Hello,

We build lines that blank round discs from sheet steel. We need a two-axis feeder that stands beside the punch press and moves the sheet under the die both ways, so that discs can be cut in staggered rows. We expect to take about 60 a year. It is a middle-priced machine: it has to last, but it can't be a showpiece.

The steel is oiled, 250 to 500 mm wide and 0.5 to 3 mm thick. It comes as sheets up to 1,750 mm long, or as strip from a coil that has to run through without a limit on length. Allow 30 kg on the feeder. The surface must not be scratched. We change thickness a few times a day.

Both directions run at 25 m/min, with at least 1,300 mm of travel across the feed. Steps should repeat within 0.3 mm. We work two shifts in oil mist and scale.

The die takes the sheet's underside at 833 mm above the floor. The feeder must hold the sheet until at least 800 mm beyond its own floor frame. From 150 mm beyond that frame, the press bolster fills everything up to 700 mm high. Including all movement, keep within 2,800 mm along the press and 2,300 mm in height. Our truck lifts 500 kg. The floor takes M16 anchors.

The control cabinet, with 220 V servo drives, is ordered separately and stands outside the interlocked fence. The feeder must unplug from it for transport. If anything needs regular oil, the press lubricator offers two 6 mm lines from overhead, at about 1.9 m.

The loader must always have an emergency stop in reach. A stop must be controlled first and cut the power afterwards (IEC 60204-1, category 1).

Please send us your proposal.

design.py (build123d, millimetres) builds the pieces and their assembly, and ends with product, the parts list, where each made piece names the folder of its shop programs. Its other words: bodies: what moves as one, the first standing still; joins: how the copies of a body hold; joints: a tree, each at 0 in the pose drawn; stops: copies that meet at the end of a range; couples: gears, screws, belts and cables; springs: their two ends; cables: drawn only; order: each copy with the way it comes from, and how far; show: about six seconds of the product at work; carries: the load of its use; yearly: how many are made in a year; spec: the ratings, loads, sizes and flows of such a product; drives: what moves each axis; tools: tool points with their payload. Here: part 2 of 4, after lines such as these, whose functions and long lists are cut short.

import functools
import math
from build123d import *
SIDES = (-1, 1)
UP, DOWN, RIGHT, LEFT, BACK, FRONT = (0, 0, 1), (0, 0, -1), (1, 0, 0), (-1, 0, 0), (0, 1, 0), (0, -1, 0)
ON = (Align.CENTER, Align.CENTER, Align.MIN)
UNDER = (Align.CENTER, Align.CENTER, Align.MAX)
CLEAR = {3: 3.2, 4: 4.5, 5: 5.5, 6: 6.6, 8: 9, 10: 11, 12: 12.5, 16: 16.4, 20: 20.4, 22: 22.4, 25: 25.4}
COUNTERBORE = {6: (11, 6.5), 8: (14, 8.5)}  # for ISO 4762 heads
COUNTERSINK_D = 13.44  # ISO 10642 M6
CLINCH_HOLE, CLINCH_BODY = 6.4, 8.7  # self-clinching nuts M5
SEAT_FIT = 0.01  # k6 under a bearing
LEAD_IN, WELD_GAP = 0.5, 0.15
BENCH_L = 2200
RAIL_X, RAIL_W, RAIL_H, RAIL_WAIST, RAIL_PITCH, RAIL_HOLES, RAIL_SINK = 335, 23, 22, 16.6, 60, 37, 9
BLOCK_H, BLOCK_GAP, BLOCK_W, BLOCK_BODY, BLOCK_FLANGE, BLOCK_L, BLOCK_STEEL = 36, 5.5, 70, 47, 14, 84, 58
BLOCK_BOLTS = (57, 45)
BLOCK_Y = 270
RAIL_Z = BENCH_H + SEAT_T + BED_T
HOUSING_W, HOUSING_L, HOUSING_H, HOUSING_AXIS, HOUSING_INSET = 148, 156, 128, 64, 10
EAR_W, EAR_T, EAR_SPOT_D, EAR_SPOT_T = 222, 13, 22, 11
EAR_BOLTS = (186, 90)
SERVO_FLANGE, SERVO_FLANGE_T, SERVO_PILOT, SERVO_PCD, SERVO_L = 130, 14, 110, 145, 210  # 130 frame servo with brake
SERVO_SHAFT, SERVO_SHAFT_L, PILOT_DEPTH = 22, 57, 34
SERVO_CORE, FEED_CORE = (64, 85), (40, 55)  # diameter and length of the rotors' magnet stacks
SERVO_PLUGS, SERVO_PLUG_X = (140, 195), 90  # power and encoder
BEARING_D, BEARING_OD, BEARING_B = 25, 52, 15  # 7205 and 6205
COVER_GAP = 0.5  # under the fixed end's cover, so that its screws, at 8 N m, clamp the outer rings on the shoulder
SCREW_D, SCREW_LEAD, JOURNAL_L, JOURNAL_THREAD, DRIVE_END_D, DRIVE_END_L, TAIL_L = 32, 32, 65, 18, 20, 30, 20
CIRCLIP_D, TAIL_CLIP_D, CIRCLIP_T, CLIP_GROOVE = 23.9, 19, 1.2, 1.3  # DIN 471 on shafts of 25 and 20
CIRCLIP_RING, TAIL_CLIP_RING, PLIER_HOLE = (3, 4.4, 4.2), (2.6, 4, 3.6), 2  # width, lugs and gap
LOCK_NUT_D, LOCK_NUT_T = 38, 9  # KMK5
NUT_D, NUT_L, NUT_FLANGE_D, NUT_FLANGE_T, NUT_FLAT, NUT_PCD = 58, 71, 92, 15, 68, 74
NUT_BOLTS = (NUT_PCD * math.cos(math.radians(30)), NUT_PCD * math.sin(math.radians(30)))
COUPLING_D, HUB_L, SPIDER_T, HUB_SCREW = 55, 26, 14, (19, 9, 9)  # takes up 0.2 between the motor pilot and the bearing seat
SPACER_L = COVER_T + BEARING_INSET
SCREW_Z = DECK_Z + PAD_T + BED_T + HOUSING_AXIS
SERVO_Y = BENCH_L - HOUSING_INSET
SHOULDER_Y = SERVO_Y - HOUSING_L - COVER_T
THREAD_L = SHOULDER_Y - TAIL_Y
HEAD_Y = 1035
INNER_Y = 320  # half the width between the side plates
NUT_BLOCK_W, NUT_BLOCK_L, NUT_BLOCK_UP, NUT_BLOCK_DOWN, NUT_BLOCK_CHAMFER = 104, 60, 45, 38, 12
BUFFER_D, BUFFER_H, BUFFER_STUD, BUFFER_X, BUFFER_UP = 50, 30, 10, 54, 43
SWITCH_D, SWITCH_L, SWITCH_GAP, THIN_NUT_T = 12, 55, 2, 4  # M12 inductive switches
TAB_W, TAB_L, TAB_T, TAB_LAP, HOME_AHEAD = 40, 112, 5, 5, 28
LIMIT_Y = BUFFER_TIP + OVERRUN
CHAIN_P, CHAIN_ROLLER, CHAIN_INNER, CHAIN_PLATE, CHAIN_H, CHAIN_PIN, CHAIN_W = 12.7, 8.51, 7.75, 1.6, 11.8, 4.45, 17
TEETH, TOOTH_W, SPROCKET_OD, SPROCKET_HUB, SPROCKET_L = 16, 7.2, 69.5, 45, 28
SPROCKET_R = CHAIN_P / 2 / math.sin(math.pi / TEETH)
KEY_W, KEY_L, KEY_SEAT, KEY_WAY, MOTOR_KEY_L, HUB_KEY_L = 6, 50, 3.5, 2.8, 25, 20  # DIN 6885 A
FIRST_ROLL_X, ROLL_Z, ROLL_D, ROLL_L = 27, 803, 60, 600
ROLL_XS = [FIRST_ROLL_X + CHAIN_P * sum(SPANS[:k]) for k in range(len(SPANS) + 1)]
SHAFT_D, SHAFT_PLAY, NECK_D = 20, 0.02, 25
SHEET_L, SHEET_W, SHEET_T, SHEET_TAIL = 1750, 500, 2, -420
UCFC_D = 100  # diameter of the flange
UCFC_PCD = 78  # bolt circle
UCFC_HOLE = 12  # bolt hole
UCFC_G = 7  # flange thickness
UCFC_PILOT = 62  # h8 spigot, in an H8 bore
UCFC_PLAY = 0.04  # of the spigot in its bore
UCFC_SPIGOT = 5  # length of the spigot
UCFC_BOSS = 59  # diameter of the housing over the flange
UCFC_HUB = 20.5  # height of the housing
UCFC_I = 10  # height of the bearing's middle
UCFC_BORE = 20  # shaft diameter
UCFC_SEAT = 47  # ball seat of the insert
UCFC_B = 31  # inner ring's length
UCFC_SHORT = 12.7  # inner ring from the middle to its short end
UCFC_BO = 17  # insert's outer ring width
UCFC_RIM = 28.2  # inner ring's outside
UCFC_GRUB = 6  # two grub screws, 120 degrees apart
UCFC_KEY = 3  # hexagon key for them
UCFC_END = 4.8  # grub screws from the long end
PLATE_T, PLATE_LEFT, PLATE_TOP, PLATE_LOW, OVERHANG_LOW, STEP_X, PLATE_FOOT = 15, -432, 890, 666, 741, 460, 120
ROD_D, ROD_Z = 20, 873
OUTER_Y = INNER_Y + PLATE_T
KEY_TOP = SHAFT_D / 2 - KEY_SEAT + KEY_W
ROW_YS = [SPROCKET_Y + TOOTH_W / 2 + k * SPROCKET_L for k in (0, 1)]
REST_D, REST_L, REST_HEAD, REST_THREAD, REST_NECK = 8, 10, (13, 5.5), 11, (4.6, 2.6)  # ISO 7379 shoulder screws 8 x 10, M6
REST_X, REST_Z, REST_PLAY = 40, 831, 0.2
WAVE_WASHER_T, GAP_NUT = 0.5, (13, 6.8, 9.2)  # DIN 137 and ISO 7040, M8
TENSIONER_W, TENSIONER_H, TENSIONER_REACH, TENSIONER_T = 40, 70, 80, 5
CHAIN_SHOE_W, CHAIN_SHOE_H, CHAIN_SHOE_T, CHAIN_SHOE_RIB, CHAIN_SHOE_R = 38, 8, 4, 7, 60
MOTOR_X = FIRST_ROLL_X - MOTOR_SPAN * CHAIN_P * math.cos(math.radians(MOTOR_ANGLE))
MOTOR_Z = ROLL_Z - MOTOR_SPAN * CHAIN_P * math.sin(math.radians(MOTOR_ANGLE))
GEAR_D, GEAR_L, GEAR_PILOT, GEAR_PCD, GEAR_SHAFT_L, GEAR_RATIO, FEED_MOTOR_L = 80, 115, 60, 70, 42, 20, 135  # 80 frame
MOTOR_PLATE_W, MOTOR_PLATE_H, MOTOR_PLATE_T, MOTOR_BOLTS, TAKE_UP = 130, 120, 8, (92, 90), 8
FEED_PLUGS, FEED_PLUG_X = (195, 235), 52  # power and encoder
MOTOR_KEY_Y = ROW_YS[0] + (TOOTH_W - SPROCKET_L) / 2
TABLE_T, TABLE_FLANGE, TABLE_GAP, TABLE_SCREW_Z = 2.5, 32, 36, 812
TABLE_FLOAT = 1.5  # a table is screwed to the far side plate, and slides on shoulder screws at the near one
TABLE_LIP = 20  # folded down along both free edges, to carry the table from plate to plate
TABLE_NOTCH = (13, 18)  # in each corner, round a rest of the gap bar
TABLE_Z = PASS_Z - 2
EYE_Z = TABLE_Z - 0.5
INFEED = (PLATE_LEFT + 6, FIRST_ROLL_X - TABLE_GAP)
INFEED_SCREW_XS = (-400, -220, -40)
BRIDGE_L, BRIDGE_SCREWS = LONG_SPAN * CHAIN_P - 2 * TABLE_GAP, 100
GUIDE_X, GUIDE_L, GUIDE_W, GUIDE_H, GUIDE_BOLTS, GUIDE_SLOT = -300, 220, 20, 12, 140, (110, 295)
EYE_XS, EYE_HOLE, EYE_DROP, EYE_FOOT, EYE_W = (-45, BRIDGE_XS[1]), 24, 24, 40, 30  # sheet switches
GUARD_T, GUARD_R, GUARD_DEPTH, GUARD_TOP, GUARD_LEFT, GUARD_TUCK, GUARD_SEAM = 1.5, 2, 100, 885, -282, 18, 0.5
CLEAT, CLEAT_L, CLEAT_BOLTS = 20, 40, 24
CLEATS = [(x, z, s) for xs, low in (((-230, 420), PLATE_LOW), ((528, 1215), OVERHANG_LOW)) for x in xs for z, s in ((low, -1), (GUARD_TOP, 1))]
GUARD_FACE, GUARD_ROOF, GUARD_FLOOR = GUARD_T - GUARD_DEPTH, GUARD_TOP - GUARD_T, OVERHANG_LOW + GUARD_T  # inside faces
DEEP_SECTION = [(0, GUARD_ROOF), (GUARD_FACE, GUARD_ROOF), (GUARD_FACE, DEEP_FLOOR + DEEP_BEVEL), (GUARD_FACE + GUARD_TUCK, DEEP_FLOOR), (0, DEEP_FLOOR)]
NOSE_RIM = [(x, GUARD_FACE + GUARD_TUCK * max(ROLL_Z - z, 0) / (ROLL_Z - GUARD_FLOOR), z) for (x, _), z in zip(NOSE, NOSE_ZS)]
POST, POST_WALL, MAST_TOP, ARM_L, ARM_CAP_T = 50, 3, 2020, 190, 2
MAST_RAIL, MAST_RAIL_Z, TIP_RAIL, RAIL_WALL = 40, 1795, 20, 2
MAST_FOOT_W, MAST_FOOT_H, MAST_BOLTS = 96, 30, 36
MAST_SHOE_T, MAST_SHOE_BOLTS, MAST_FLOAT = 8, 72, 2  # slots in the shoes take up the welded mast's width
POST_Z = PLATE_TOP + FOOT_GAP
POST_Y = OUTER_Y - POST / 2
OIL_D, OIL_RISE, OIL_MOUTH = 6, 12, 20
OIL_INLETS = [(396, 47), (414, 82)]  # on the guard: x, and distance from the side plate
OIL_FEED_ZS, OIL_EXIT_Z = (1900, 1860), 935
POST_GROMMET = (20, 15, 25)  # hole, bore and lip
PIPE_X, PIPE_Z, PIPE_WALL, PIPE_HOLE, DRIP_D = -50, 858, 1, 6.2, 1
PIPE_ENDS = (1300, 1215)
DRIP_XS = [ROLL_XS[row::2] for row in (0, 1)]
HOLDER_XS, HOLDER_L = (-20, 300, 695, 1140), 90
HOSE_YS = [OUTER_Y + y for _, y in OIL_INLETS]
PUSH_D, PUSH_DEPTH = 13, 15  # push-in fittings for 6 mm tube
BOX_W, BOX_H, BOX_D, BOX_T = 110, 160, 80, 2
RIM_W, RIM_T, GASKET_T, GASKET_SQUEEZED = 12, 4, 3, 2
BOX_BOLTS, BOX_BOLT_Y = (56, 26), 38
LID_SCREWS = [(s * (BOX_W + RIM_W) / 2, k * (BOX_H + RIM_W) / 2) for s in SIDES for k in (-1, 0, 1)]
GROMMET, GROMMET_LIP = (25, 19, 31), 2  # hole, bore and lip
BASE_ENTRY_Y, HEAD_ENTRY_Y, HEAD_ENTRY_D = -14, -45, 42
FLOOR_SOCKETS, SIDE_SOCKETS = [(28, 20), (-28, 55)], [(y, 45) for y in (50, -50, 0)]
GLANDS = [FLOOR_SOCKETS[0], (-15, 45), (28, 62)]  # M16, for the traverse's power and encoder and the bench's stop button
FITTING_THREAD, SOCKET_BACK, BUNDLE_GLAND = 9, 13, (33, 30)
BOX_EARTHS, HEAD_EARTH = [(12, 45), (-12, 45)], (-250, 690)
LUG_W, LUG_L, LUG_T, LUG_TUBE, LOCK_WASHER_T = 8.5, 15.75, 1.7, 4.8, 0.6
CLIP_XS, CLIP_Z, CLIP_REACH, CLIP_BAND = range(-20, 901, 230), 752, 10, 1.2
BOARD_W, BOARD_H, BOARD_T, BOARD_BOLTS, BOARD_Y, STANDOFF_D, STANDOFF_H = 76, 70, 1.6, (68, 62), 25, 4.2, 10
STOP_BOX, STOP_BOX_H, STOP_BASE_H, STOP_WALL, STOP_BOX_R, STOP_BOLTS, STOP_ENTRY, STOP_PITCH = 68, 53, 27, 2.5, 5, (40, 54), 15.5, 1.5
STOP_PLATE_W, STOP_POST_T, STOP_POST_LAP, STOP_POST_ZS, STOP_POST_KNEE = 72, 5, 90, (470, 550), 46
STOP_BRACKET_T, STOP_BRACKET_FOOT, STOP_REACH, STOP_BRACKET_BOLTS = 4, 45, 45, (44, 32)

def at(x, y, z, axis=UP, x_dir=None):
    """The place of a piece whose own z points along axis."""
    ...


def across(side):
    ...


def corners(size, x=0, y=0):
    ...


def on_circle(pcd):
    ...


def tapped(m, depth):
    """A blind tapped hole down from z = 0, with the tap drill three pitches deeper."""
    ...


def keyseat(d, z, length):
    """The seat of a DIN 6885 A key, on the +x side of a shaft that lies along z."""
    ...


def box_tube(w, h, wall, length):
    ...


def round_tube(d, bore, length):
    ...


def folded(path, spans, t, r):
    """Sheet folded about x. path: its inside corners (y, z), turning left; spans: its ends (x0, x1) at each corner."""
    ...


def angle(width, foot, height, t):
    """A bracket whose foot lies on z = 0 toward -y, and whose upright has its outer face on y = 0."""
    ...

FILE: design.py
def make_chain_shoe():
    """Its crowned rib runs on the chain's rollers, between the plates."""
    with BuildPart() as shoe:
        with BuildSketch(Plane.XZ):
            Rectangle(TENSIONER_W, 2 * CHAIN_SHOE_H, align=(Align.CENTER, Align.MIN))
            with Locations((0, CHAIN_SHOE_H - CHAIN_SHOE_R)):
                Circle(CHAIN_SHOE_R, mode=Mode.INTERSECT)
        extrude(amount=CHAIN_SHOE_RIB / 2, both=True)
        Box(TENSIONER_W, CHAIN_SHOE_W, CHAIN_SHOE_T, align=ON)
        with GridLocations(1, SPROCKET_L, 1, 2):
            Hole(CLEAR[4] / 2)
    return shoe.part


def make_motor_plate():
    with BuildPart() as plate:
        with BuildSketch():
            RectangleRounded(MOTOR_PLATE_W, MOTOR_PLATE_H, 6)
            with GridLocations(*MOTOR_BOLTS, 2, 2):
                SlotCenterToCenter(TAKE_UP, CLEAR[8], mode=Mode.SUBTRACT)
        extrude(amount=MOTOR_PLATE_T)
        with Locations((0, 0, MOTOR_PLATE_T)):  # face for an 80 frame gearbox
            CounterSinkHole(GEAR_PILOT / 2, GEAR_PILOT / 2 + LEAD_IN, counter_sink_angle=90)
        with Locations(*on_circle(GEAR_PCD)):
            Hole(CLEAR[6] / 2)
    return plate.part


def channel(y0, y1, depth, span):
    """A table's sheet, folded down from z = 0 with its outer faces at y0 and y1; span: its ends along x."""
    near, far = y0 + TABLE_T, y1 - TABLE_T
    return folded([(far, -depth), (far, -TABLE_T), (near, -TABLE_T), (near, -depth)], [span] * 4, TABLE_T, TABLE_T)


def table(x0, x1, screw_xs, eye_x):
    """A tray between the side plates, its top on z = 0: a flange at each plate, a lip along each free edge, and open corners."""
    with BuildPart() as tray:
        add(channel(TABLE_FLOAT - INNER_Y, INNER_Y, TABLE_FLANGE, (x0 + TABLE_NOTCH[0], x1 - TABLE_NOTCH[0])))
        add(channel(x0, x1, TABLE_LIP, [s * (INNER_Y - TABLE_NOTCH[1]) for s in SIDES]), rotation=(0, 0, -90))
        for s, d in zip(SIDES, (REST_D + REST_PLAY, CLINCH_HOLE)):
            with Locations(*[at(x, s * INNER_Y, TABLE_SCREW_Z - TABLE_Z, across(s)) for x in screw_xs]):
                Hole(d / 2, REST_L)
        with Locations((eye_x, 0)):
            Hole(EYE_HOLE / 2)
    return tray.part


def make_infeed_table():
    with BuildPart() as infeed:
        add(table(*INFEED, INFEED_SCREW_XS, EYE_XS[0]))
        with BuildSketch():
            with Locations(*corners((GUIDE_BOLTS, sum(GUIDE_SLOT)), GUIDE_X)):
                SlotCenterToCenter(GUIDE_SLOT[1] - GUIDE_SLOT[0], CLEAR[6], rotation=90)
        extrude(amount=-TABLE_T, mode=Mode.SUBTRACT)
    return infeed.part


def make_bridge_table():
    return table(-BRIDGE_L / 2, BRIDGE_L / 2, [s * BRIDGE_SCREWS / 2 for s in SIDES], 0)


def make_switch_bracket():
    """Hangs under a table (z = 0), with the switch on the z axis."""
    with BuildPart() as bracket:
        add(folded([(-EYE_FOOT / 2, 0), (-EYE_FOOT / 2, -EYE_DROP), (EYE_FOOT / 2, -EYE_DROP)], [(-EYE_W / 2, EYE_W / 2)] * 3, TABLE_T, TABLE_T))
        Hole(CLEAR[12] / 2)
    return bracket.part


def make_edge_guide():
    with BuildPart() as guide:
        with BuildSketch():
            SlotOverall(GUIDE_L, GUIDE_W)
        extrude(amount=GUIDE_H)
        with GridLocations(GUIDE_BOLTS, 1, 2, 1):
            Hole(6 / 2)
    return guide.part


# ---- Chain guards: y = 0 is the outer face of the near side plate, x and z are the machine's.

def guard_screws(cleats):
    return [at(x, -CLEAT / 2, z, (0, 0, s)) for x, z, s in cleats]


def make_deep_guard():
    with BuildPart() as guard:
        add(folded(DEEP_SECTION, [(GUARD_LEFT, STEP_X)] * len(DEEP_SECTION), GUARD_T, GUARD_R))
        with Locations(*guard_screws(CLEATS[:4])):
            Hole(CLEAR[6] / 2, GUARD_T)
        with Locations(*[(x, -y, GUARD_TOP) for x, y in OIL_INLETS]):
            Hole(CLEAR[12] / 2, GUARD_T)
    return guard.part


def make_shallow_guard():
    rim = NOSE_RIM[::-1]
    rim = [(rim[0][0], 0, rim[0][2]), *rim, (rim[-1][0], 0, rim[-1][2])]
    with BuildPart() as guard:
        add(folded([(y, z) for _, y, z in rim], [(STEP_X + GUARD_SEAM, x) for x, _, _ in rim], GUARD_T, GUARD_R))
        with Locations(*guard_screws(CLEATS[4:])):
            Hole(CLEAR[6] / 2, GUARD_T)
    return guard.part


def make_guard_nose():
    """A strip round the shallow guard's tip; its x is the distance from the side plate, its y the machine's x."""
    return folded([(x + WELD_GAP, z) for x, _, z in NOSE_RIM], [(0, GUARD_T - y) for _, y, _ in NOSE_RIM], GUARD_T, GUARD_R)


def make_guard_end():
    with BuildPart() as end:
        with BuildSketch() as outline:
            Polygon(*DEEP_SECTION, align=None)
            fillet(outline.vertices().sort_by(Axis.X)[:-2], GUARD_R)
            offset(amount=-WELD_GAP)
        extrude(amount=GUARD_T)
    return end.part


def make_guard_step():
    """Closes the deep guard under the shallow one."""
    with BuildPart() as step:
        with BuildSketch() as outline:
            Polygon((0, OVERHANG_LOW), (GUARD_FACE + GUARD_TUCK, OVERHANG_LOW), (GUARD_FACE + 3, ROLL_Z - 10), (GUARD_FACE, ROLL_Z - 10), *DEEP_SECTION[2:], align=None)
            fillet(outline.vertices().sort_by(Axis.Y)[:3].sort_by(Axis.X)[:2], GUARD_R)
            offset(amount=-WELD_GAP, kind=Kind.INTERSECTION)
        extrude(amount=GUARD_T)
    return step.part


def make_cleat():
    with BuildPart() as cleat:
        Box(CLEAT_L, CLEAT, CLEAT)
        with GridLocations(CLEAT_BOLTS, 1, 2, 1):
            Hole(CLEAR[6] / 2)
        with Locations(at(0, 0, 0, BACK)):
            Hole(6 / 2)
    return cleat.part


def drip_pipe(row):
    """Along z from its inlet; x is up. One hole lies over each chain of its row."""
    with BuildPart() as pipe:
        add(round_tube(OIL_D, OIL_D - 2 * PIPE_WALL, PIPE_ENDS[row] - PIPE_X))
        with Locations(*[at(-OIL_D / 2, 0, x - PIPE_X, LEFT) for x in DRIP_XS[row]]):
            Hole(DRIP_D / 2, OIL_D / 2)
    return pipe.part


def make_inner_drip_pipe():
    return drip_pipe(0)


def make_outer_drip_pipe():
    return drip_pipe(1)


def make_pipe_holder():
    """Stands out from the side plate (z = 0); y is up. Set screws hold the pipes, and the hoses slide in the other two holes."""
    with BuildPart() as holder:
        Box(CLEAT, CLEAT, HOLDER_L, align=ON)
        with Locations(at(0, 0, 0, DOWN)):
            add(tapped(6, 12), mode=Mode.SUBTRACT)
        with Locations(*[at(0, 0, y - OUTER_Y, RIGHT) for y in HOSE_YS]):
            Hole(CLEAR[6] / 2)
        with Locations(*[at(0, 0, y - OUTER_Y, RIGHT) for y in ROW_YS]):
            Hole(PIPE_HOLE / 2)
        with Locations(*[at(0, CLEAT / 2, y - OUTER_Y, BACK) for y in ROW_YS]):
            Hole(4 / 2, CLEAT)
    return holder.part


# ---- Mast

def make_near_post():
    length = MAST_TOP - POST_Z
    with BuildPart() as post:
        add(box_tube(POST, POST, POST_WALL, length + 1))
        split(bisect_by=Plane((0, 0, length - POST / 2), z_dir=(1, 0, 1)), keep=Keep.BOTTOM)
    return post.part


def make_far_post():
    """Carries the two oil lines."""
    with BuildPart() as post:
        add(make_near_post())
        with Locations(*[at(0, POST / 2, z - POST_Z, BACK) for z in OIL_FEED_ZS]):
            Hole(12 / 2, POST_WALL)
        with Locations(at(0, POST / 2, OIL_EXIT_Z - POST_Z, BACK)):
            Hole(POST_GROMMET[0] / 2, POST_WALL)
    return post.part


def make_mast_arm():
    """Along z from the post's outer corner; x is up."""
    with BuildPart() as arm:
        with Locations((0, 0, -1)):
            add(box_tube(POST, POST, POST_WALL, ARM_L - ARM_CAP_T + 1))
        split(bisect_by=Plane((0, 0, POST / 2), z_dir=(1, 0, 1)), keep=Keep.TOP)
    return arm.part


def make_arm_cap():
    with BuildPart() as cap:
        with BuildSketch():
            RectangleRounded(POST, POST, 2 * POST_WALL)
        extrude(amount=ARM_CAP_T)
    return cap.part


def make_mast_rail():
    return box_tube(MAST_RAIL, MAST_RAIL, RAIL_WALL, 2 * POST_Y - POST)


def make_tip_rail():
    return box_tube(TIP_RAIL, TIP_RAIL, RAIL_WALL, 2 * POST_Y - POST)


def make_mast_foot():
    """Bolted inside a side plate; its top, on which the mast's shoe stands, is z = 0."""
    with BuildPart() as foot:
        Box(MAST_FOOT_W, POST - PLATE_T, MAST_FOOT_H, align=UNDER)
        with Locations(*[at(s * MAST_BOLTS / 2, 0, ROD_Z - POST_Z + MAST_SHOE_T, BACK) for s in SIDES]):
            Hole(10 / 2)
        with GridLocations(MAST_SHOE_BOLTS, 1, 2, 1):
            add(tapped(8, 18), mode=Mode.SUBTRACT)
    return foot.part


def make_mast_shoe():
    """Welded under a post, with +y toward the head's middle."""
    with BuildPart() as shoe:
        with BuildSketch():
            with Locations((0, MAST_FLOAT)):
                RectangleRounded(MAST_FOOT_W, POST - PLATE_T, 3)
            with GridLocations(MAST_SHOE_BOLTS, 1, 2, 1):
                SlotCenterToCenter(2 * MAST_FLOAT, CLEAR[8], rotation=90, mode=Mode.SUBTRACT)
        extrude(amount=MAST_SHOE_T)
    return shoe.part


# ---- Electrical boxes, welded tight at every seam: the back lies on z = 0, y is up.

def box_base(entry_y):
    y = BOX_H / 2 - BOX_T
    with BuildPart() as box:
        add(folded([(-y, BOX_D), (-y, BOX_T), (y, BOX_T), (y, BOX_D)], [(-BOX_W / 2, BOX_W / 2)] * 4, BOX_T, BOX_T))
        with Locations(*corners(BOX_BOLTS, 0, BOX_BOLT_Y)):
            Hole(CLEAR[5] / 2, BOX_T)
        with Locations((0, entry_y)):
            Hole(CLEAR[25] / 2, BOX_T)
    return box.part


def make_connector_box():
    with BuildPart() as box:
        add(box_base(BASE_ENTRY_Y))
        with Locations(*[at(x, -BOX_H / 2, z, FRONT) for x, z in FLOOR_SOCKETS]):
            Hole(CLEAR[20] / 2, BOX_T)
        with Locations(*[at(x, BOX_H / 2, z, BACK) for x, z in GLANDS]):
            Hole(CLEAR[16] / 2, BOX_T)
        with Locations(*BOX_EARTHS):
            Hole(CLEAR[5] / 2, BOX_T)
    return box.part


def make_sensor_box():
    with BuildPart() as box:
        add(box_base(HEAD_ENTRY_Y))
        with Locations(*corners(BOARD_BOLTS, 0, BOARD_Y)):
            Hole(STANDOFF_D / 2, BOX_T)
    return box.part


def make_box_side():
    """Its x runs up the box, its y out from the back."""
    with BuildPart() as side:
        with BuildSketch() as outline:
            with Locations((0, (BOX_D + BOX_T) / 2)):
                Rectangle(BOX_H - 2 * BOX_T, BOX_D - BOX_T)
            fillet(outline.vertices().group_by(Axis.Y)[0], BOX_T)
            offset(amount=-WELD_GAP)
        extrude(amount=BOX_T)
    return side.part


def make_socket_side():
    with BuildPart() as side:
        add(make_box_side())
        with Locations(*SIDE_SOCKETS):
            Hole(CLEAR[20] / 2)
    return side.part


def box_front(t, hole, framed):
    """The outline that rim, gasket and lid share."""
    with BuildPart() as front:
        with BuildSketch():
            RectangleRounded(BOX_W + 2 * RIM_W, BOX_H + 2 * RIM_W, RIM_W / 2)
            if framed:
                RectangleRounded(BOX_W - 2 * BOX_T, BOX_H - 2 * BOX_T, BOX_T, mode=Mode.SUBTRACT)
        extrude(amount=t)
        with Locations(*LID_SCREWS):
            Hole(hole / 2)
    return front.part


def make_box_rim():
    return box_front(RIM_T, 4, framed=True)


def make_box_gasket():
    return box_front(GASKET_T, CLEAR[4], framed=True)


def make_box_lid():
    return box_front(BOX_T, CLEAR[4], framed=False)


def make_stop_bracket():
    with BuildPart() as bracket:
        add(angle(STOP_PLATE_W, STOP_BRACKET_FOOT, STOP_REACH + STOP_PLATE_W / 2, STOP_BRACKET_T))
        with Locations(*[(s * STOP_BRACKET_BOLTS[0] / 2, -STOP_BRACKET_BOLTS[1]) for s in SIDES]):
            Hole(CLEAR[6] / 2)
        with Locations(at(0, 0, STOP_REACH, BACK, UP)):
            with GridLocations(*STOP_BOLTS, 2, 2):
                Hole(4 / 2)
    return bracket.part


def make_sensor_board():
    with BuildPart() as board:
        Box(BOARD_W, BOARD_H, BOARD_T, align=ON)
        with GridLocations(*BOARD_BOLTS, 2, 2):
            Hole(CLEAR[3] / 2)
    return board.part


def make_sheet():
    with BuildPart() as sheet:
        Box(SHEET_L, SHEET_W, SHEET_T, align=ON)
    return sheet.part


# ---- Bought parts

@functools.cache
def make_screw(name):
    """A screw by its standard name: the head bears on z = 0, the shank points down."""
    standard, size = name.split(" M")
    m, length = map(int, size.split("x"))
    with BuildPart() as screw:
        Cylinder(m / 2, length, align=UNDER)
        chamfer(screw.edges().sort_by(Axis.Z)[0], m / 10)
        top, key = 0, {3: 2, 4: 2.5, 5: 3, 6: 4}.get(m)
        if standard == "ISO4762":
            top, key = m, {3: 2.5, 5: 4, 6: 5, 8: 6, 10: 8}[m]
            Cylinder((1.5 * m + 1) / 2, top, align=ON)
            chamfer(screw.edges().sort_by(Axis.Z)[-1], m / 10)
        elif standard == "ISO7380":
            top, rim = 0.55 * m, {4: 3.8, 5: 4.75, 6: 5.25}[m]
            with BuildSketch(Plane.XZ):
                with BuildLine():
                    Polyline((0.4 * m, top), (0, top), (0, 0), (rim, 0), (rim, 0.4))
                    RadiusArc((0.4 * m, top), (rim, 0.4), m)
                make_face()
            revolve(axis=Axis.Z)
        elif standard == "ISO10642":
            Cone(m / 2, COUNTERSINK_D / 2, (COUNTERSINK_D - m) / 2, align=UNDER)
        elif standard == "ISO4017":
            flats, height = {6: (10, 4), 8: (13, 5.3), 10: (16, 6.4)}[m]
            with BuildSketch():
                RegularPolygon(flats / 2, 6, major_radius=False)
            extrude(amount=height)
        else:
            key = m / 2
        if key:
            with BuildSketch(Plane.XY.offset(top)):
                RegularPolygon(key / 2, 6, major_radius=False)
            extrude(amount=-0.4 * m, mode=Mode.SUBTRACT)
    return screw.part


def make_shoulder_screw():
    """ISO 7379: the shoulder seats on z = 0, the thread points down."""
    (head, height), (neck, neck_l) = REST_HEAD, REST_NECK
    with BuildPart() as screw:
        Cylinder(REST_D / 2, REST_L, align=ON)
        with Locations((0, 0, REST_L)):
            Cylinder(head / 2, height, align=ON)
        Cylinder(neck / 2, neck_l, align=UNDER)
        with Locations((0, 0, -neck_l)):
            Cylinder(6 / 2, REST_THREAD - neck_l, align=UNDER)
        rims = screw.edges().filter_by(GeomType.CIRCLE).sort_by(Axis.Z)
        chamfer([rims[0], rims[-1]], LEAD_IN)
        with BuildSketch(Plane.XY.offset(REST_L + height)):
            RegularPolygon(REST_D / 4, 6, major_radius=False)
        extrude(amount=-0.6 * height, mode=Mode.SUBTRACT)
    return screw.part


def make_gap_nut():
    flats, hexagon, height = GAP_NUT
    with BuildPart() as nut:
        add(make_thin_nut(8, flats, hexagon))
        with Locations((0, 0, hexagon)):
            Cone(0.47 * flats, 0.4 * flats, height - hexagon, align=ON)
        Hole(8 / 2)
    return nut.part


def make_dowel(d, length):
    with BuildPart() as pin:
        Cylinder(d / 2, length, align=ON)
        chamfer(pin.edges().filter_by(GeomType.CIRCLE), LEAD_IN)
    return pin.part


def make_thin_nut(m, flats, t):
    with BuildPart() as nut:
        with BuildSketch():
            RegularPolygon(flats / 2, 6, major_radius=False)
            Circle(m / 2, mode=Mode.SUBTRACT)
        extrude(amount=t)
    return nut.part


def make_ring(d, bore, width):
    # One ring of a bearing; balls, cage and seals are not drawn
    with BuildPart() as ring:
        add(round_tube(d, bore, width))
        chamfer(ring.edges().filter_by(GeomType.CIRCLE), 0.4)
    return ring.part


def make_key(length):
    with BuildPart() as key:
        with BuildSketch():
            SlotOverall(length, KEY_W)
        extrude(amount=KEY_W)
    return key.part


def rail_bar(length, play):
    w, n, h = RAIL_W / 2 + play, RAIL_WAIST / 2 + play, RAIL_H
    half = [(w, -play), (w, 0.45 * h), (n, 0.58 * h), (n, 0.68 * h), (w, 0.8 * h), (w, 0.95 * h + play), (w - 0.05 * h, h + play)]
    with BuildPart() as bar:
        with BuildSketch(Plane.XZ):
            Polygon(*half, *[(-x, z) for x, z in half[::-1]], align=None)
        extrude(amount=length / 2, both=True)
    return bar.part


def make_rail():
    with BuildPart() as rail:
        add(rail_bar(BENCH_L, 0))
        with Locations((0, 0, RAIL_H)):
            with GridLocations(1, RAIL_PITCH, 1, RAIL_HOLES):
                CounterBoreHole(7 / 2, COUNTERBORE[6][0] / 2, RAIL_SINK)
    return rail.part


def make_rail_block():
    with BuildPart() as block:
        with Locations((0, 0, BLOCK_H)):
            Box(BLOCK_BODY, BLOCK_STEEL, BLOCK_H - BLOCK_GAP, align=UNDER)
            Box(BLOCK_W, BLOCK_STEEL, BLOCK_FLANGE, align=UNDER)
        chamfer(block.edges().filter_by(Axis.Y).group_by(Axis.Z)[-1], 0.7)
        with Locations((0, 0, BLOCK_GAP)):  # end caps with wipers
            Box(BLOCK_BODY - 1.5, BLOCK_L, BLOCK_H - BLOCK_GAP - 1.5, align=ON)
        add(rail_bar(BLOCK_L, 0.15), mode=Mode.SUBTRACT)
        with Locations(*[(x, y, BLOCK_H) for x, y in corners(BLOCK_BOLTS)]):
            Hole(8 / 2, BLOCK_FLANGE)
    return block.part


def make_ball_screw():
    """The shoulder for the fixed bearings lies on z = 0, the ball thread above it."""
    with BuildPart() as screw:
        Cylinder(SCREW_D / 2, THREAD_L, align=ON)  # without its ball track
        Cylinder((BEARING_D + SEAT_FIT) / 2, THREAD_L + TAIL_L, align=ON)
        Cylinder(BEARING_D / 2, JOURNAL_L, align=UNDER)
        Cylinder(DRIVE_END_D / 2, JOURNAL_L + DRIVE_END_L, align=UNDER)
        rims = screw.edges().filter_by(GeomType.CIRCLE).sort_by(Axis.Z)
        chamfer([rims[0], rims[-1]], LEAD_IN)
        with Locations((0, 0, THREAD_L + BEARING_B)):
            add(round_tube(SCREW_D, CIRCLIP_D, CLIP_GROOVE), mode=Mode.SUBTRACT)
        add(keyseat(DRIVE_END_D, HUB_L / 2 - JOURNAL_L - DRIVE_END_L, HUB_KEY_L), mode=Mode.SUBTRACT)
    return screw.part


def make_ball_nut():
    with BuildPart() as nut:
        with BuildSketch():
            Circle(NUT_FLANGE_D / 2)
            Rectangle(NUT_FLANGE_D, NUT_FLAT, mode=Mode.INTERSECT)
            with GridLocations(*NUT_BOLTS, 2, 2):
                Circle(CLEAR[8] / 2, mode=Mode.SUBTRACT)
        extrude(amount=NUT_FLANGE_T)
        Cylinder(NUT_D / 2 - 0.01, NUT_L - NUT_FLANGE_T, align=UNDER)
        chamfer(nut.edges().sort_by(Axis.Z)[0], 0.8)
        Hole(SCREW_D / 2 + 0.2)
        with Locations(at(0, -NUT_FLAT / 2, NUT_FLANGE_T / 2, FRONT)):
            CounterBoreHole(2, 6 / 2, 8, NUT_FLAT / 2)
    return nut.part


def make_grease_nipple():
    """DIN 71412 C, M6: the head points along x."""
    with BuildPart() as nipple:
        Cylinder(6 / 2, 5.5, align=UNDER)
        with BuildSketch():
            RegularPolygon(9 / 2, 6, major_radius=False, rotation=30)
        extrude(amount=12.5)
        with BuildSketch(Plane.XY.offset(8)):
            Polygon((0, 0), (12, 0), (12, 1.6), (9.4, 3.25), (8.3, 3.25), (7.3, 2.45), (0, 2.45), align=None)
        revolve(axis=Axis((0, 0, 8), RIGHT))
    return nipple.part

def make_lock_nut():
    """Slotted for a hook spanner, and locked by its own grub screw."""
    with BuildPart() as nut:
        add(round_tube(LOCK_NUT_D, BEARING_D, LOCK_NUT_T))
        with PolarLocations(LOCK_NUT_D / 2, 4, 45):
            Box(4, 5, LOCK_NUT_T, align=ON, mode=Mode.SUBTRACT)
        with BuildSketch(Plane(at(0, LOCK_NUT_D / 2, LOCK_NUT_T / 2, BACK))):
            RegularPolygon(2.5 / 2, 6, major_radius=False)
        extrude(amount=-2.5, mode=Mode.SUBTRACT)
    return nut.part


def make_clinch_nut():
    with BuildPart() as nut:
        Cylinder(CLINCH_BODY / 2, 2, align=ON)
        Cylinder(CLINCH_HOLE / 2, 0.9, align=UNDER)
        Hole(5 / 2)
    return nut.part


def make_circlip(groove, width, lug, gap):
    """DIN 471, as it sits on the floor of its groove; the ring thins towards its lugs."""
    r, x = groove / 2, gap / 2 + PLIER_HOLE
    with BuildPart() as clip:
        with BuildSketch() as flat:
            with Locations((0, 0.2 * width)):
                Circle(r + 0.8 * width)
            with Locations(*[(s * x, -0.6 * r) for s in SIDES]):
                Rectangle(2 * PLIER_HOLE, r + lug, align=(Align.CENTER, Align.MAX))
            Circle(r + lug, mode=Mode.INTERSECT)
            Circle(r, mode=Mode.SUBTRACT)
            Rectangle(gap, r + 2 * lug, align=(Align.CENTER, Align.MAX), mode=Mode.SUBTRACT)
            fillet(flat.vertices(), 0.15 * width)
            with Locations(*[(s * x, -math.sqrt((r + lug - PLIER_HOLE) ** 2 - x**2)) for s in SIDES]):
                Circle(PLIER_HOLE / 2, mode=Mode.SUBTRACT)
        extrude(amount=CIRCLIP_T)
    return clip.part


def jaws(start):
    """Four jaws of the coupling, in plan."""
    with BuildSketch() as plan:
        with PolarLocations(COUPLING_D / 2 - 5, 4, start):
            Rectangle(14, 8)
        Circle(COUPLING_D / 2, mode=Mode.INTERSECT)
    return plan.sketch


def make_coupling_hub(bore):
    x, y, z = HUB_SCREW
    with BuildPart() as hub:
        add(round_tube(COUPLING_D, bore, HUB_L))
        extrude(Plane.XY.offset(HUB_L) * jaws(0), amount=SPIDER_T - 1)
        with Locations((KEY_W / 2 - bore / 2 - KEY_WAY, 0, 0)):
            Box(KEY_W, KEY_W, HUB_L, align=ON, mode=Mode.SUBTRACT)
        with Locations((COUPLING_D / 4, 0, 0)):  # the slits that let it clamp
            Box(COUPLING_D / 2, 2, 2 * z, align=ON, mode=Mode.SUBTRACT)
        with Locations((COUPLING_D / 4, 0, 2 * z)):
            Box(COUPLING_D / 2, COUPLING_D, 1.5, mode=Mode.SUBTRACT)
        with Locations(at(x, y, z, BACK)):
            Cylinder(COUNTERBORE[6][0] / 2, COUPLING_D, align=ON, mode=Mode.SUBTRACT)
            Hole(CLEAR[6] / 2, y)
            Hole(6 / 2)
    return hub.part


def make_coupling_spider():
    with BuildPart() as spider:
        add(round_tube(COUPLING_D - 1, SERVO_SHAFT + 2, SPIDER_T))
        for start in (0, 45):
            extrude(jaws(start), amount=SPIDER_T, mode=Mode.SUBTRACT)
    return spider.part


def make_traverse_servo():
    with BuildPart() as servo:
        with BuildSketch():
            RectangleRounded(SERVO_FLANGE, SERVO_FLANGE, 10)
            with Locations(*on_circle(SERVO_PCD)):
                Circle(CLEAR[8] / 2, mode=Mode.SUBTRACT)
        extrude(amount=-SERVO_FLANGE_T)
        with BuildSketch():
            Rectangle(SERVO_FLANGE - 2, SERVO_FLANGE - 2)
            with GridLocations(SERVO_FLANGE, SERVO_FLANGE, 2, 2):
                RectangleRounded(46, 46, 9, mode=Mode.SUBTRACT)
        extrude(amount=-SERVO_L)
        Cylinder(48, SERVO_L + 35, align=UNDER)  # encoder cap
        fillet(servo.edges().sort_by(Axis.Z)[0], 5)
        Cylinder(SERVO_PILOT / 2 - 0.01, 5, align=ON)
        with Locations(*[at(0, 0, -z, RIGHT) for z in SERVO_PLUGS]):
            Cylinder(12, SERVO_PLUG_X, align=ON)
        Hole(SERVO_SHAFT / 2 + 0.05, SERVO_L)
        with Locations((0, 0, -SERVO_L / 2)):
            Cylinder(SERVO_CORE[0] / 2 + 0.5, SERVO_CORE[1] + 1, mode=Mode.SUBTRACT)
    return servo.part


def make_traverse_rotor():
    with BuildPart() as rotor:
        with Locations((0, 0, SERVO_SHAFT_L)):
            Cylinder(SERVO_SHAFT / 2, SERVO_SHAFT_L + SERVO_L - 0.1, align=UNDER)
        chamfer(rotor.edges().sort_by(Axis.Z)[-1], LEAD_IN)
        with Locations((0, 0, -SERVO_L / 2)):
            Cylinder(SERVO_CORE[0] / 2, SERVO_CORE[1])
        add(keyseat(SERVO_SHAFT, SERVO_SHAFT_L - HUB_L / 2, HUB_KEY_L), mode=Mode.SUBTRACT)
    return rotor.part


def make_buffer():
    with BuildPart() as buffer:
        Cylinder(BUFFER_D / 2, BUFFER_H, align=ON)
        fillet(buffer.edges().sort_by(Axis.Z)[-1], 2)
        Cylinder(10 / 2, BUFFER_STUD, align=UNDER)
    return buffer.part


def make_switch():
    """The sensing face is z = 0, the lead leaves at the top."""
    with BuildPart() as switch:
        Cylinder(SWITCH_D / 2, SWITCH_L - 7, align=ON)
        Cylinder(SWITCH_D / 2 - 1, SWITCH_L, align=ON)
    return switch.part


def make_sprocket():
    """The teeth are centred on z = 0; a tooth gap and the keyway point along x."""
    seat = 0.505 * CHAIN_ROLLER
    flare = math.radians(30)
    lip = (SPROCKET_R - seat * math.sin(flare), seat * math.cos(flare))
    tip = (lip[0] + 8 * math.cos(flare), lip[1] + 8 * math.sin(flare))
    with BuildPart() as sprocket:
        with BuildSketch(Plane.XY.offset(-TOOTH_W / 2)):
            Circle(SPROCKET_OD / 2)
            with PolarLocations(SPROCKET_R, TEETH):
                Circle(seat, mode=Mode.SUBTRACT)
            with PolarLocations(0, TEETH):
                Polygon((lip[0], -lip[1]), (tip[0], -tip[1]), tip, lip, align=None, mode=Mode.SUBTRACT)
        extrude(amount=TOOTH_W)
        with Locations((0, 0, -TOOTH_W / 2)):
            Cylinder(SPROCKET_HUB / 2, SPROCKET_L, align=ON)
        Hole(SHAFT_D / 2)
        with Locations((SHAFT_D / 2 + KEY_WAY - KEY_W / 2, 0, 0)):
            Box(KEY_W, KEY_W, 3 * SPROCKET_L, mode=Mode.SUBTRACT)
        with Locations(at(SPROCKET_HUB / 2, 0, SPROCKET_L / 2, RIGHT)):
            Hole(6 / 2 - 0.01, SPROCKET_HUB / 2 - KEY_TOP)
    return sprocket.part


def make_chain(span):
    """A closed chain round two sprockets, one at the origin and one span pitches along x."""
    half = [Vector(k * CHAIN_P, SPROCKET_R) for k in range(span)]
    half += [Vector(span * CHAIN_P, 0) + Vector(0, SPROCKET_R).rotate(Axis.Z, -k * 360 / TEETH) for k in range(TEETH // 2)]
    pins = half + [Vector(span * CHAIN_P, 0) - p for p in half]
    links = [Location((p + q) / 2, (0, 0, math.degrees(math.atan2(q.Y - p.Y, q.X - p.X)))) for p, q in zip(pins, pins[1:] + pins[:1])]
    with BuildPart() as chain:
        with Locations(*pins):
            Cylinder(CHAIN_ROLLER / 2, CHAIN_INNER)
            Cylinder(CHAIN_PIN / 2, CHAIN_W)
        for layer in (0, 1):
            z = CHAIN_INNER / 2 + layer * CHAIN_PLATE
            with BuildSketch(Plane.XY.offset(z), Plane.XY.offset(-z - CHAIN_PLATE)):
                with Locations(*links[layer::2]):
                    SlotCenterToCenter(CHAIN_P, CHAIN_H - layer)
            extrude(amount=CHAIN_PLATE)
    return chain.part


def make_feed_gearbox():
    with BuildPart() as gearbox:
        Cylinder(GEAR_D / 2 - 0.5, GEAR_L, align=UNDER)
        Cylinder(GEAR_PILOT / 2 - 0.01, 3, align=ON)
        with BuildSketch(Plane.XY.offset(-GEAR_L)):
            RectangleRounded(GEAR_D, GEAR_D, 6)
        extrude(amount=35)
        Hole(SHAFT_D / 2 + 0.05)
        with Locations(*on_circle(GEAR_PCD)):
            Hole(6 / 2, 12)
    return gearbox.part


def make_feed_servo():
    with BuildPart() as servo:
        with BuildSketch(Plane.XY.offset(-GEAR_L)) as section:
            Rectangle(GEAR_D, GEAR_D)
            chamfer(section.vertices(), 10)
        extrude(amount=30 - FEED_MOTOR_L)
        with Locations((0, 0, -GEAR_L)):
            Cylinder(GEAR_D / 2 - 4, FEED_MOTOR_L, align=UNDER)  # encoder cap
        with Locations(*[at(0, 0, -z, LEFT) for z in FEED_PLUGS]):
            Cylinder(9, FEED_PLUG_X, align=ON)
        Hole(SHAFT_D / 2 + 0.05, GEAR_L + FEED_MOTOR_L - 30)
        with Locations((0, 0, -GEAR_L - FEED_CORE[1])):
            Cylinder(FEED_CORE[0] / 2 + 0.5, FEED_CORE[1] + 1, mode=Mode.SUBTRACT)
    return servo.part


def make_feed_rotor():
    with BuildPart() as rotor:
        with Locations((0, 0, -GEAR_L / 2 - 0.1)):
            Cylinder(SHAFT_D / 2, GEAR_L / 2 + FEED_MOTOR_L - 30.2, align=UNDER)
        with Locations((0, 0, -GEAR_L - FEED_CORE[1])):
            Cylinder(FEED_CORE[0] / 2, FEED_CORE[1])
    return rotor.part


def make_feed_output():
    with BuildPart() as shaft:
        with Locations((0, 0, GEAR_SHAFT_L)):
            Cylinder(SHAFT_D / 2, GEAR_SHAFT_L + GEAR_L / 2, align=UNDER)
        chamfer(shaft.edges().sort_by(Axis.Z)[-1], LEAD_IN)
        add(keyseat(SHAFT_D, MOTOR_KEY_Y - OUTER_Y, MOTOR_KEY_L), mode=Mode.SUBTRACT)
    return shaft.part


def make_bundle_fitting(flats, length, cables):
    """An M25 fitting whose insert grips and seals several cables; its thread points down from z = 0."""
    with BuildPart() as fitting:  # body, insert and cap as one
        with BuildSketch():
            RegularPolygon(flats / 2, 6, major_radius=False)
        extrude(amount=6)
        Cylinder(flats / 2 - 0.5, length, align=ON)
        chamfer(fitting.edges().sort_by(Axis.Z)[-1], 2)
        Cylinder(25 / 2, FITTING_THREAD, align=UNDER)
        Cylinder(20 / 2, FITTING_THREAD, align=UNDER, mode=Mode.SUBTRACT)
        with Locations((0, 0, length)):
            Hole(20 / 2, length / 2)
        for d, x, y in cables:
            with Locations((x, y)):
                Hole(d / 2)
    return fitting.part


def make_grommet(hole, bore, lip, panel):
    with BuildPart() as grommet:
        with Locations((0, 0, -GROMMET_LIP / 2), (0, 0, panel + GROMMET_LIP / 2)):
            Cylinder(lip / 2, GROMMET_LIP)
        fillet(grommet.edges().filter_by(GeomType.CIRCLE), 0.4 * GROMMET_LIP)
        Cylinder(hole / 2, panel, align=ON)
        Hole(bore / 2)
    return grommet.part


def make_cable_clip(d):
    """A P-clip, drawn shut: the lead runs along y, the screw lies at +x."""
    r = d / 2 + CLIP_BAND
    with BuildPart() as clip:
        with BuildSketch(Plane.XZ):
            Rectangle(CLIP_REACH + 5, 2 * CLIP_BAND, align=Align.MIN)
            with Locations((0, r)):
                Circle(r)
                Circle(d / 2, mode=Mode.SUBTRACT)
        extrude(amount=5, both=True)
        with Locations((CLIP_REACH, 0)):
            Hole(4.4 / 2)
    return clip.part


def make_socket(pins, coding):
    """M20 panel socket: the flange lies behind the panel (z = 0), the keyed mouth looks up."""
    with BuildPart() as socket:
        Cylinder(20 / 2, 13, align=ON)
        Cylinder(24 / 2, 2.5, align=UNDER)
        Cylinder(18 / 2, SOCKET_BACK, align=UNDER)
        with BuildSketch(Plane.XY.offset(2)):
            Circle(17 / 2)
            with PolarLocations(5.5, pins):
                Circle(1 if pins <= 6 else 0.5, mode=Mode.SUBTRACT)
            with PolarLocations(17 / 2, 2, angular_range=coding, endpoint=True):
                Circle(1.2, mode=Mode.SUBTRACT)
        extrude(amount=11, mode=Mode.SUBTRACT)
    return socket.part


def make_earth_lug():
    """The wire leaves along x."""
    with BuildPart() as lug:
        with BuildSketch():
            Circle(LUG_W / 2)
            Rectangle(LUG_L - 5, LUG_TUBE - 1, align=(Align.MIN, Align.CENTER))
            Circle(5.3 / 2, mode=Mode.SUBTRACT)
        extrude(amount=LUG_T)
        with Locations(at(LUG_L, 0, LUG_TUBE / 2, RIGHT)):
            Cylinder(LUG_TUBE / 2 - 0.05, 7, align=UNDER)
            Hole(3.1 / 2, 6)
    return lug.part


def make_push_fitting(mouths):
    """A push-in cap (one mouth) or union (two); the pipe enters at z = 0."""
    length = mouths * PUSH_DEPTH + 3
    with BuildPart() as fitting:
        Cylinder(PUSH_D / 2, length, align=ON)
        chamfer(fitting.edges().filter_by(GeomType.CIRCLE), 1)
        with Locations(*[at(0, 0, 0, DOWN), at(0, 0, length)][:mouths]):
            CounterBoreHole(OIL_D / 2 - PIPE_WALL, OIL_D / 2, PUSH_DEPTH, PUSH_DEPTH + 1.6)
    return fitting.part


def make_oil_elbow():
    """Bulkhead elbow: one push-in mouth lies in the thread, which points down from z = 0, the other along y."""
    with BuildPart() as elbow:
        with BuildSketch():
            RegularPolygon(8, 6, major_radius=False)
        extrude(amount=4)
        Cylinder(12 / 2, FITTING_THREAD, align=UNDER)
        Cylinder(5, OIL_RISE, align=ON)
        with Locations(at(0, -6, OIL_RISE, BACK)):
            Cylinder(6.5, OIL_MOUTH + 6, align=ON)
        with Locations(at(0, OIL_MOUTH, OIL_RISE, BACK)):
            CounterBoreHole(2.2, OIL_D / 2, PUSH_DEPTH, OIL_MOUTH + 3)
        with Locations(at(0, 0, -FITTING_THREAD, DOWN)):
            CounterBoreHole(2, OIL_D / 2, PUSH_DEPTH, FITTING_THREAD + OIL_RISE)
    return elbow.part


# ---- Piloted flange unit UCFC204


def make_ucfc_housing():
    with BuildPart() as housing:
        Cylinder(UCFC_D / 2, UCFC_G, align=ON)
        fillet(housing.edges().group_by(Axis.Z)[-1], 1.5)
        Cylinder((UCFC_PILOT - UCFC_PLAY) / 2, UCFC_SPIGOT, align=UNDER)
        chamfer(housing.edges().sort_by(Axis.Z)[0], LEAD_IN)
        with Locations((0, 0, UCFC_G)):
            Cone(UCFC_BOSS / 2, UCFC_BOSS / 2 - 1.5, UCFC_HUB - UCFC_G, align=ON)
        with Locations(at(0, 0, (UCFC_G + UCFC_HUB) / 2, RIGHT)):  # the grease nipple
            Cylinder(3.5, UCFC_BOSS / 2 + 4, align=ON)
            Cylinder(2.2, UCFC_BOSS / 2 + 8, align=ON)
        with Locations((0, 0, UCFC_I)):
            Sphere(UCFC_SEAT / 2 + 0.05, mode=Mode.SUBTRACT)  # the insert swivels in this seat
            Box(UCFC_SEAT + 0.1, UCFC_BO + 0.6, UCFC_I, align=UNDER, mode=Mode.SUBTRACT)  # the insert goes in here, turned on edge
        Cylinder(UCFC_PILOT / 2 - UCFC_SPIGOT, UCFC_SPIGOT, align=UNDER, mode=Mode.SUBTRACT)  # the back is hollow
        with Locations(*on_circle(UCFC_PCD)):
            Hole(UCFC_HOLE / 2)
    return housing.part


def make_ucfc_outer_ring():
    with BuildPart() as ring:
        Sphere(UCFC_SEAT / 2)
        Cylinder(UCFC_SEAT, UCFC_BO, mode=Mode.INTERSECT)
        Cylinder(UCFC_RIM / 2 + 0.05, UCFC_BO, mode=Mode.SUBTRACT)
        with Locations((0, 0, -UCFC_BO / 2), (0, 0, UCFC_BO / 2)):
            Cylinder(0.2 * UCFC_RIM + 0.3 * UCFC_SEAT, 2.4, mode=Mode.SUBTRACT)  # the seals lie a little deep
    return Pos(0, 0, UCFC_I) * ring.part


def make_ucfc_inner_ring():
    with BuildPart() as ring:
        Cylinder(UCFC_RIM / 2, UCFC_B, align=(Align.CENTER, Align.CENTER, Align.MIN))
        chamfer(ring.edges().filter_by(GeomType.CIRCLE), 0.6)
        Cylinder(UCFC_BORE / 2, 3 * UCFC_B, mode=Mode.SUBTRACT)
        for turn in (-100, 20):
            side = Pos(0, 0, UCFC_B - UCFC_END) * Rot(0, 0, turn) * Pos(UCFC_RIM / 2, 0, 0) * Rot(0, 90, 0)
            with Locations(side):
                Cylinder(UCFC_GRUB / 2, 1.6, mode=Mode.SUBTRACT)  # a grub screw, just under the surface
            with BuildSketch(Plane(side)):
                RegularPolygon(UCFC_KEY / math.sqrt(3), 6)
            extrude(amount=-3, mode=Mode.SUBTRACT)
    return Pos(0, 0, UCFC_I - UCFC_SHORT) * ring.part


# ---- Stop station

ESTOP_D = 22  # threaded body in the hole
ESTOP_COLLAR = 29.5  # collar diameter
ESTOP_COLLAR_H = 11  # collar height
ESTOP_HEAD = 40  # mushroom head diameter
ESTOP_HEAD_H = 19  # head height
ESTOP_RISE = 39  # head's top above the panel
ESTOP_TRAVEL = 5  # travel to the latch
ESTOP_MAX_PANEL = 5  # thickest panel
ESTOP_NUT = 29  # fixing ring diameter
ESTOP_NUT_H = 6  # fixing ring height
ESTOP_DEEP = 47  # depth behind the panel's front, without solder tabs
ESTOP_BLOCK_W = 10  # width of one contact block
ESTOP_BLOCK_L = 38  # length of the contact blocks
ESTOP_BLOCKS = 2  # contact blocks side by side
ESTOP_SCREW = 5.5  # head of a terminal screw, turned from behind


def stop_shell(height):
    """Half of the station's box: closed on z = 0, open at the height."""
    with BuildPart() as shell:
        with BuildSketch():
            RectangleRounded(STOP_BOX, STOP_BOX, STOP_BOX_R)
        extrude(amount=height)
        with BuildSketch(Plane.XY.offset(math.copysign(STOP_WALL, height))):
            RectangleRounded(STOP_BOX - 2 * STOP_WALL, STOP_BOX - 2 * STOP_WALL, STOP_BOX_R - STOP_WALL)
        extrude(amount=height, mode=Mode.SUBTRACT)
    return shell.part


def make_stop_box():
    with BuildPart() as box:
        add(stop_shell(STOP_BASE_H))
        with GridLocations(*STOP_BOLTS, 2, 2):
            Hole(CLEAR[4] / 2)
        with Locations(at(0, -STOP_BOX / 2, STOP_ENTRY, FRONT)):
            Hole(CLEAR[16] / 2, STOP_WALL)
    return box.part


def make_stop_lid():
    with BuildPart() as lid:
        add(stop_shell(STOP_BASE_H - STOP_BOX_H))
        fillet(lid.edges().group_by(Axis.Z)[-1], 2)
        Hole(CLEAR[22] / 2)
        with GridLocations(STOP_BOX - 13, STOP_BOX - 13, 2, 2):  # its four captive screws
            Hole(3, 1.5)
    return lid.part


def make_estop_body():
    with BuildPart() as body:
        Cylinder(ESTOP_COLLAR / 2, ESTOP_COLLAR_H, align=(Align.CENTER, Align.CENTER, Align.MIN))
        fillet(body.edges().group_by(Axis.Z)[-1], 1.2)
        Cylinder(ESTOP_D / 2, ESTOP_MAX_PANEL + ESTOP_NUT_H + 2, rotation=(180, 0, 0), align=(Align.CENTER, Align.CENTER, Align.MIN))
        with Locations((0, 0, ESTOP_COLLAR_H)):
            Cylinder(0.41 * ESTOP_D + 0.15, 2 * ESTOP_TRAVEL + 2, mode=Mode.SUBTRACT)  # the head's stem slides here
    return body.part


def make_estop_head():
    with BuildPart() as head:
        with Locations((0, 0, ESTOP_RISE - ESTOP_HEAD_H / 2)):
            Cylinder(ESTOP_HEAD / 2, ESTOP_HEAD_H)
        fillet(head.edges().group_by(Axis.Z)[-1], 0.5 * ESTOP_HEAD_H)
        fillet(head.edges().group_by(Axis.Z)[0], 1.5)
        with Locations((0, 0, ESTOP_COLLAR_H - 0.8)):
            Cylinder(0.41 * ESTOP_D, ESTOP_RISE - ESTOP_COLLAR_H - 2, align=(Align.CENTER, Align.CENTER, Align.MIN))
        with BuildSketch(Plane.XY.offset(ESTOP_RISE)):  # arrows that show the way to turn
            for a in (0, 120, 240):
                SlotArc(CenterArc((0, 0), 0.19 * ESTOP_HEAD, a, 60), 0.035 * ESTOP_HEAD)
            with PolarLocations(0.19 * ESTOP_HEAD, 3):
                RegularPolygon(0.07 * ESTOP_HEAD, 3, rotation=30)
        extrude(amount=-0.7, mode=Mode.SUBTRACT)
    return head.part


def make_estop_nut():
    with BuildPart() as nut:
        with Locations((0, 0, -STOP_WALL - ESTOP_NUT_H / 2)):
            Cylinder(ESTOP_NUT / 2, ESTOP_NUT_H)
            with PolarLocations(ESTOP_NUT / 2, 12):
                Cylinder(0.05 * ESTOP_NUT, ESTOP_NUT_H, mode=Mode.SUBTRACT)
            Cylinder(ESTOP_D / 2, ESTOP_NUT_H, mode=Mode.SUBTRACT)
    return nut.part


def make_estop_contacts():
    top = -ESTOP_MAX_PANEL - ESTOP_NUT_H - 2
    with BuildPart() as contacts:
        with Locations((0, 0, top - 3)):
            Box(ESTOP_COLLAR, ESTOP_COLLAR, 6)  # coupling on the body's end
        fillet(contacts.edges().filter_by(Axis.Z), 2)
        with Locations((0, 0, (top - 6 - ESTOP_DEEP) / 2)):
            with GridLocations(ESTOP_BLOCK_W, 0, ESTOP_BLOCKS, 1):
                Box(ESTOP_BLOCK_W - 0.3, ESTOP_BLOCK_L, ESTOP_DEEP + top - 6)
        with GridLocations(ESTOP_BLOCK_W, ESTOP_BLOCK_L, ESTOP_BLOCKS, 2):
            with Locations((0, 0, 8 - ESTOP_DEEP)):
                Box(4.5, 12, 4.5, mode=Mode.SUBTRACT)  # the wire goes in at the block's end
        with GridLocations(ESTOP_BLOCK_W, ESTOP_BLOCK_L - 10, ESTOP_BLOCKS, 2):
            with Locations((0, 0, -ESTOP_DEEP)):
                Cylinder(ESTOP_SCREW / 2 + 0.5, 6, mode=Mode.SUBTRACT)
            with Locations((0, 0, 2.2 - ESTOP_DEEP)):
                Cylinder(ESTOP_SCREW / 2, 2.4)  # terminal screw, sunk
            with Locations((0, 0, 1 - ESTOP_DEEP)):
                Box(ESTOP_SCREW, 1, 1.6, mode=Mode.SUBTRACT)
    return contacts.part


# ---- Cable gland M16

CABLE_GLAND_D = 16  # entry thread, major diameter
CABLE_GLAND_TL = 8  # length of the entry thread, from the hexagon
CABLE_GLAND_RING = 1  # sealing ring under the hexagon, squeezed
CABLE_GLAND_S = 19  # spanner size of body and dome nut
CABLE_GLAND_H = 23  # height above the panel, tightened
CABLE_GLAND_HEX = 5.5  # top of the body's hexagon above the panel
CABLE_GLAND_NECK = 16.1  # neck inside the dome nut
CABLE_GLAND_SEAL = 13.2  # outside of the seal
CABLE_GLAND_CMAX = 10  # thickest cable
CABLE_GLAND_NS = 22  # spanner size of the locknut
CABLE_GLAND_NT = 5  # thickness of the locknut
CABLE_GLAND_PANEL = 2  # panel between sealing ring and locknut, as drawn


def cable_gland_helper(s, z, h):
    with BuildPart() as hexagon:
        with Locations((0, 0, z)):
            Cylinder(0.578 * s, h, align=(Align.CENTER, Align.CENTER, Align.MIN))
        chamfer(hexagon.faces().sort_by(Axis.Z)[-1].edges(), 0.05 * s)
        with BuildSketch(Plane.XY.offset(z)):
            RegularPolygon(s / 2, 6, major_radius=False)
        extrude(amount=h, mode=Mode.INTERSECT)
    return hexagon.part


def make_cable_gland_body():
    r, top, end = CABLE_GLAND_D / 2, 0.66 * CABLE_GLAND_H, CABLE_GLAND_RING - CABLE_GLAND_TL
    with BuildPart() as body:
        add(cable_gland_helper(CABLE_GLAND_S, CABLE_GLAND_RING, CABLE_GLAND_HEX - CABLE_GLAND_RING))
        with BuildSketch(Plane.XZ):  # entry thread below, neck for the dome nut above
            Polygon((0, end), (r - 0.7, end), (r, end + 0.7), (r, CABLE_GLAND_RING + 0.5), (CABLE_GLAND_NECK / 2, CABLE_GLAND_RING + 0.5), (CABLE_GLAND_NECK / 2, top), (0, top), align=None)
        revolve(axis=Axis.Z)
        with BuildSketch(Plane.XZ):  # cable bore, and the pocket of the seal
            Polygon((0, -CABLE_GLAND_TL - 1), (CABLE_GLAND_CMAX / 2 + 0.4, -CABLE_GLAND_TL - 1), (CABLE_GLAND_CMAX / 2 + 0.4, CABLE_GLAND_HEX), (CABLE_GLAND_SEAL / 2, CABLE_GLAND_HEX), (CABLE_GLAND_SEAL / 2, top + 1), (0, top + 1), align=None)
        revolve(axis=Axis.Z, mode=Mode.SUBTRACT)
    return body.part


def make_cable_gland_seal():
    with BuildPart() as seal:
        with BuildSketch(Plane.XZ):
            Polygon((CABLE_GLAND_CMAX / 2, CABLE_GLAND_HEX), (CABLE_GLAND_SEAL / 2 - 0.05, CABLE_GLAND_HEX), (CABLE_GLAND_SEAL / 2 - 0.05, 0.7 * CABLE_GLAND_H), (CABLE_GLAND_CMAX / 2 + 0.6, 0.93 * CABLE_GLAND_H), (CABLE_GLAND_CMAX / 2, 0.93 * CABLE_GLAND_H), align=None)
        revolve(axis=Axis.Z)
        with BuildSketch():  # the sealing ring under the hexagon
            Circle(CABLE_GLAND_S / 2)
            Circle(CABLE_GLAND_D / 2 + 0.1, mode=Mode.SUBTRACT)
        extrude(amount=CABLE_GLAND_RING)
    return seal.part


def make_cable_gland_dome_nut():
    low, mouth = CABLE_GLAND_HEX + 1, CABLE_GLAND_CMAX / 2 + 0.7
    with BuildPart() as nut:
        add(cable_gland_helper(CABLE_GLAND_S, low, 0.64 * CABLE_GLAND_H - low))
        with BuildSketch(Plane.XZ):  # the rounded dome
            with BuildLine():
                Polyline((0, low), (0.48 * CABLE_GLAND_S, low), (0.48 * CABLE_GLAND_S, 0.7 * CABLE_GLAND_H))
                RadiusArc((0.48 * CABLE_GLAND_S, 0.7 * CABLE_GLAND_H), (mouth + 0.5, CABLE_GLAND_H), -0.42 * CABLE_GLAND_S)
                Polyline((mouth + 0.5, CABLE_GLAND_H), (0, CABLE_GLAND_H), (0, low))
            make_face()
        revolve(axis=Axis.Z)
        with BuildSketch(Plane.XZ):  # thread, then the cone that squeezes the seal
            Polygon((0, low - 1), (CABLE_GLAND_NECK / 2 + 0.05, low - 1), (CABLE_GLAND_NECK / 2 + 0.05, 0.67 * CABLE_GLAND_H), (CABLE_GLAND_SEAL / 2, 0.7 * CABLE_GLAND_H + 0.1), (mouth, 0.93 * CABLE_GLAND_H), (mouth, CABLE_GLAND_H + 1), (0, CABLE_GLAND_H + 1), align=None)
        revolve(axis=Axis.Z, mode=Mode.SUBTRACT)
    return nut.part


def make_cable_gland_locknut():
    with BuildPart() as nut:
        add(cable_gland_helper(CABLE_GLAND_NS, CABLE_GLAND_PANEL, CABLE_GLAND_NT), rotation=(180, 0, 0))
        Cylinder(CABLE_GLAND_D / 2 + 0.05, 4 * CABLE_GLAND_H, mode=Mode.SUBTRACT)
    return nut.part


# ---- Places

def upright(x, y, z, side):
    """On the head, y from its middle: the piece's z points to that side and its y up."""
    return at(x, HEAD_Y + y, z, across(side), (-side, 0, 0))


def outward(x, y, z, side):
    """On the head, at y from its middle on that side, pointing away from the middle."""
    return at(x, HEAD_Y + side * y, z, across(side))


def stood(x, y, z, side):
    """Upright on the head, on that side, with the piece's +y toward the middle."""
    return at(x, HEAD_Y + side * y, z, UP, (-side, 0, 0))


def on_screw(y, axis=BACK):
    return at(0, y, SCREW_Z, axis, (-axis[1], 0, 0))


STATIONS = range(1, len(ROLL_XS) + 1)
ENDS = [(x, s) for x in ROLL_XS for s in SIDES]
HOUSINGS = [Pos(0, HOUSING_INSET, SCREW_Z), Pos(0, SERVO_Y, SCREW_Z) * Rot(0, 0, 180)]
SOLES = [h * Pos(0, HOUSING_L / 2, -HOUSING_AXIS) for h in HOUSINGS]
EARS = [sole * Pos(x, y, EAR_SPOT_T) for sole in SOLES for x, y in corners(EAR_BOLTS)]
SEAT_MOUTHS = [h * at(0, HOUSING_L, 0, BACK) for h in HOUSINGS]
COVERS = [SEAT_MOUTHS[0], SEAT_MOUTHS[1] * Pos(0, 0, COVER_GAP)]
FIXED_BEARINGS = [on_screw(SHOULDER_Y + SPACER_L + k * BEARING_B) for k in (0, 1)]
SPIDER_Y = SHOULDER_Y + JOURNAL_L + DRIVE_END_L
HUBS = [on_screw(SPIDER_Y - HUB_L), on_screw(SPIDER_Y + SPIDER_T + HUB_L, FRONT) * Rot(0, 0, 45)]
SERVO = on_screw(SERVO_Y, FRONT)
NUT = on_screw(HEAD_Y - NUT_BLOCK_L / 2, FRONT)
BLOCKS = [Pos(i * RAIL_X, HEAD_Y + j * BLOCK_Y, RAIL_Z) * Rot(0, 0, 90 - 90 * j) for i in SIDES for j in SIDES]
LIMITS = [at(0, HEAD_Y + y, SCREW_Z + HOUSING_H - HOUSING_AXIS + SWITCH_GAP) for y in (-LIMIT_Y, -LIMIT_Y - HOME_AHEAD, LIMIT_Y)]
EYES = [at(x, HEAD_Y, EYE_Z, DOWN) for x in EYE_XS]
EYE_FLOOR = TABLE_Z - TABLE_T - EYE_DROP
GEARBOX = outward(MOTOR_X, OUTER_Y, MOTOR_Z, -1)
CHAIN_ROWS = [k % 2 for k in range(len(ROLL_XS))]  # the chain that reaches each roller
SPROCKETS = [at(MOTOR_X, HEAD_Y - ROW_YS[0], MOTOR_Z, BACK), *[outward(x, y, ROLL_Z, -1) for x in ROLL_XS for y in ROW_YS][:-1]]
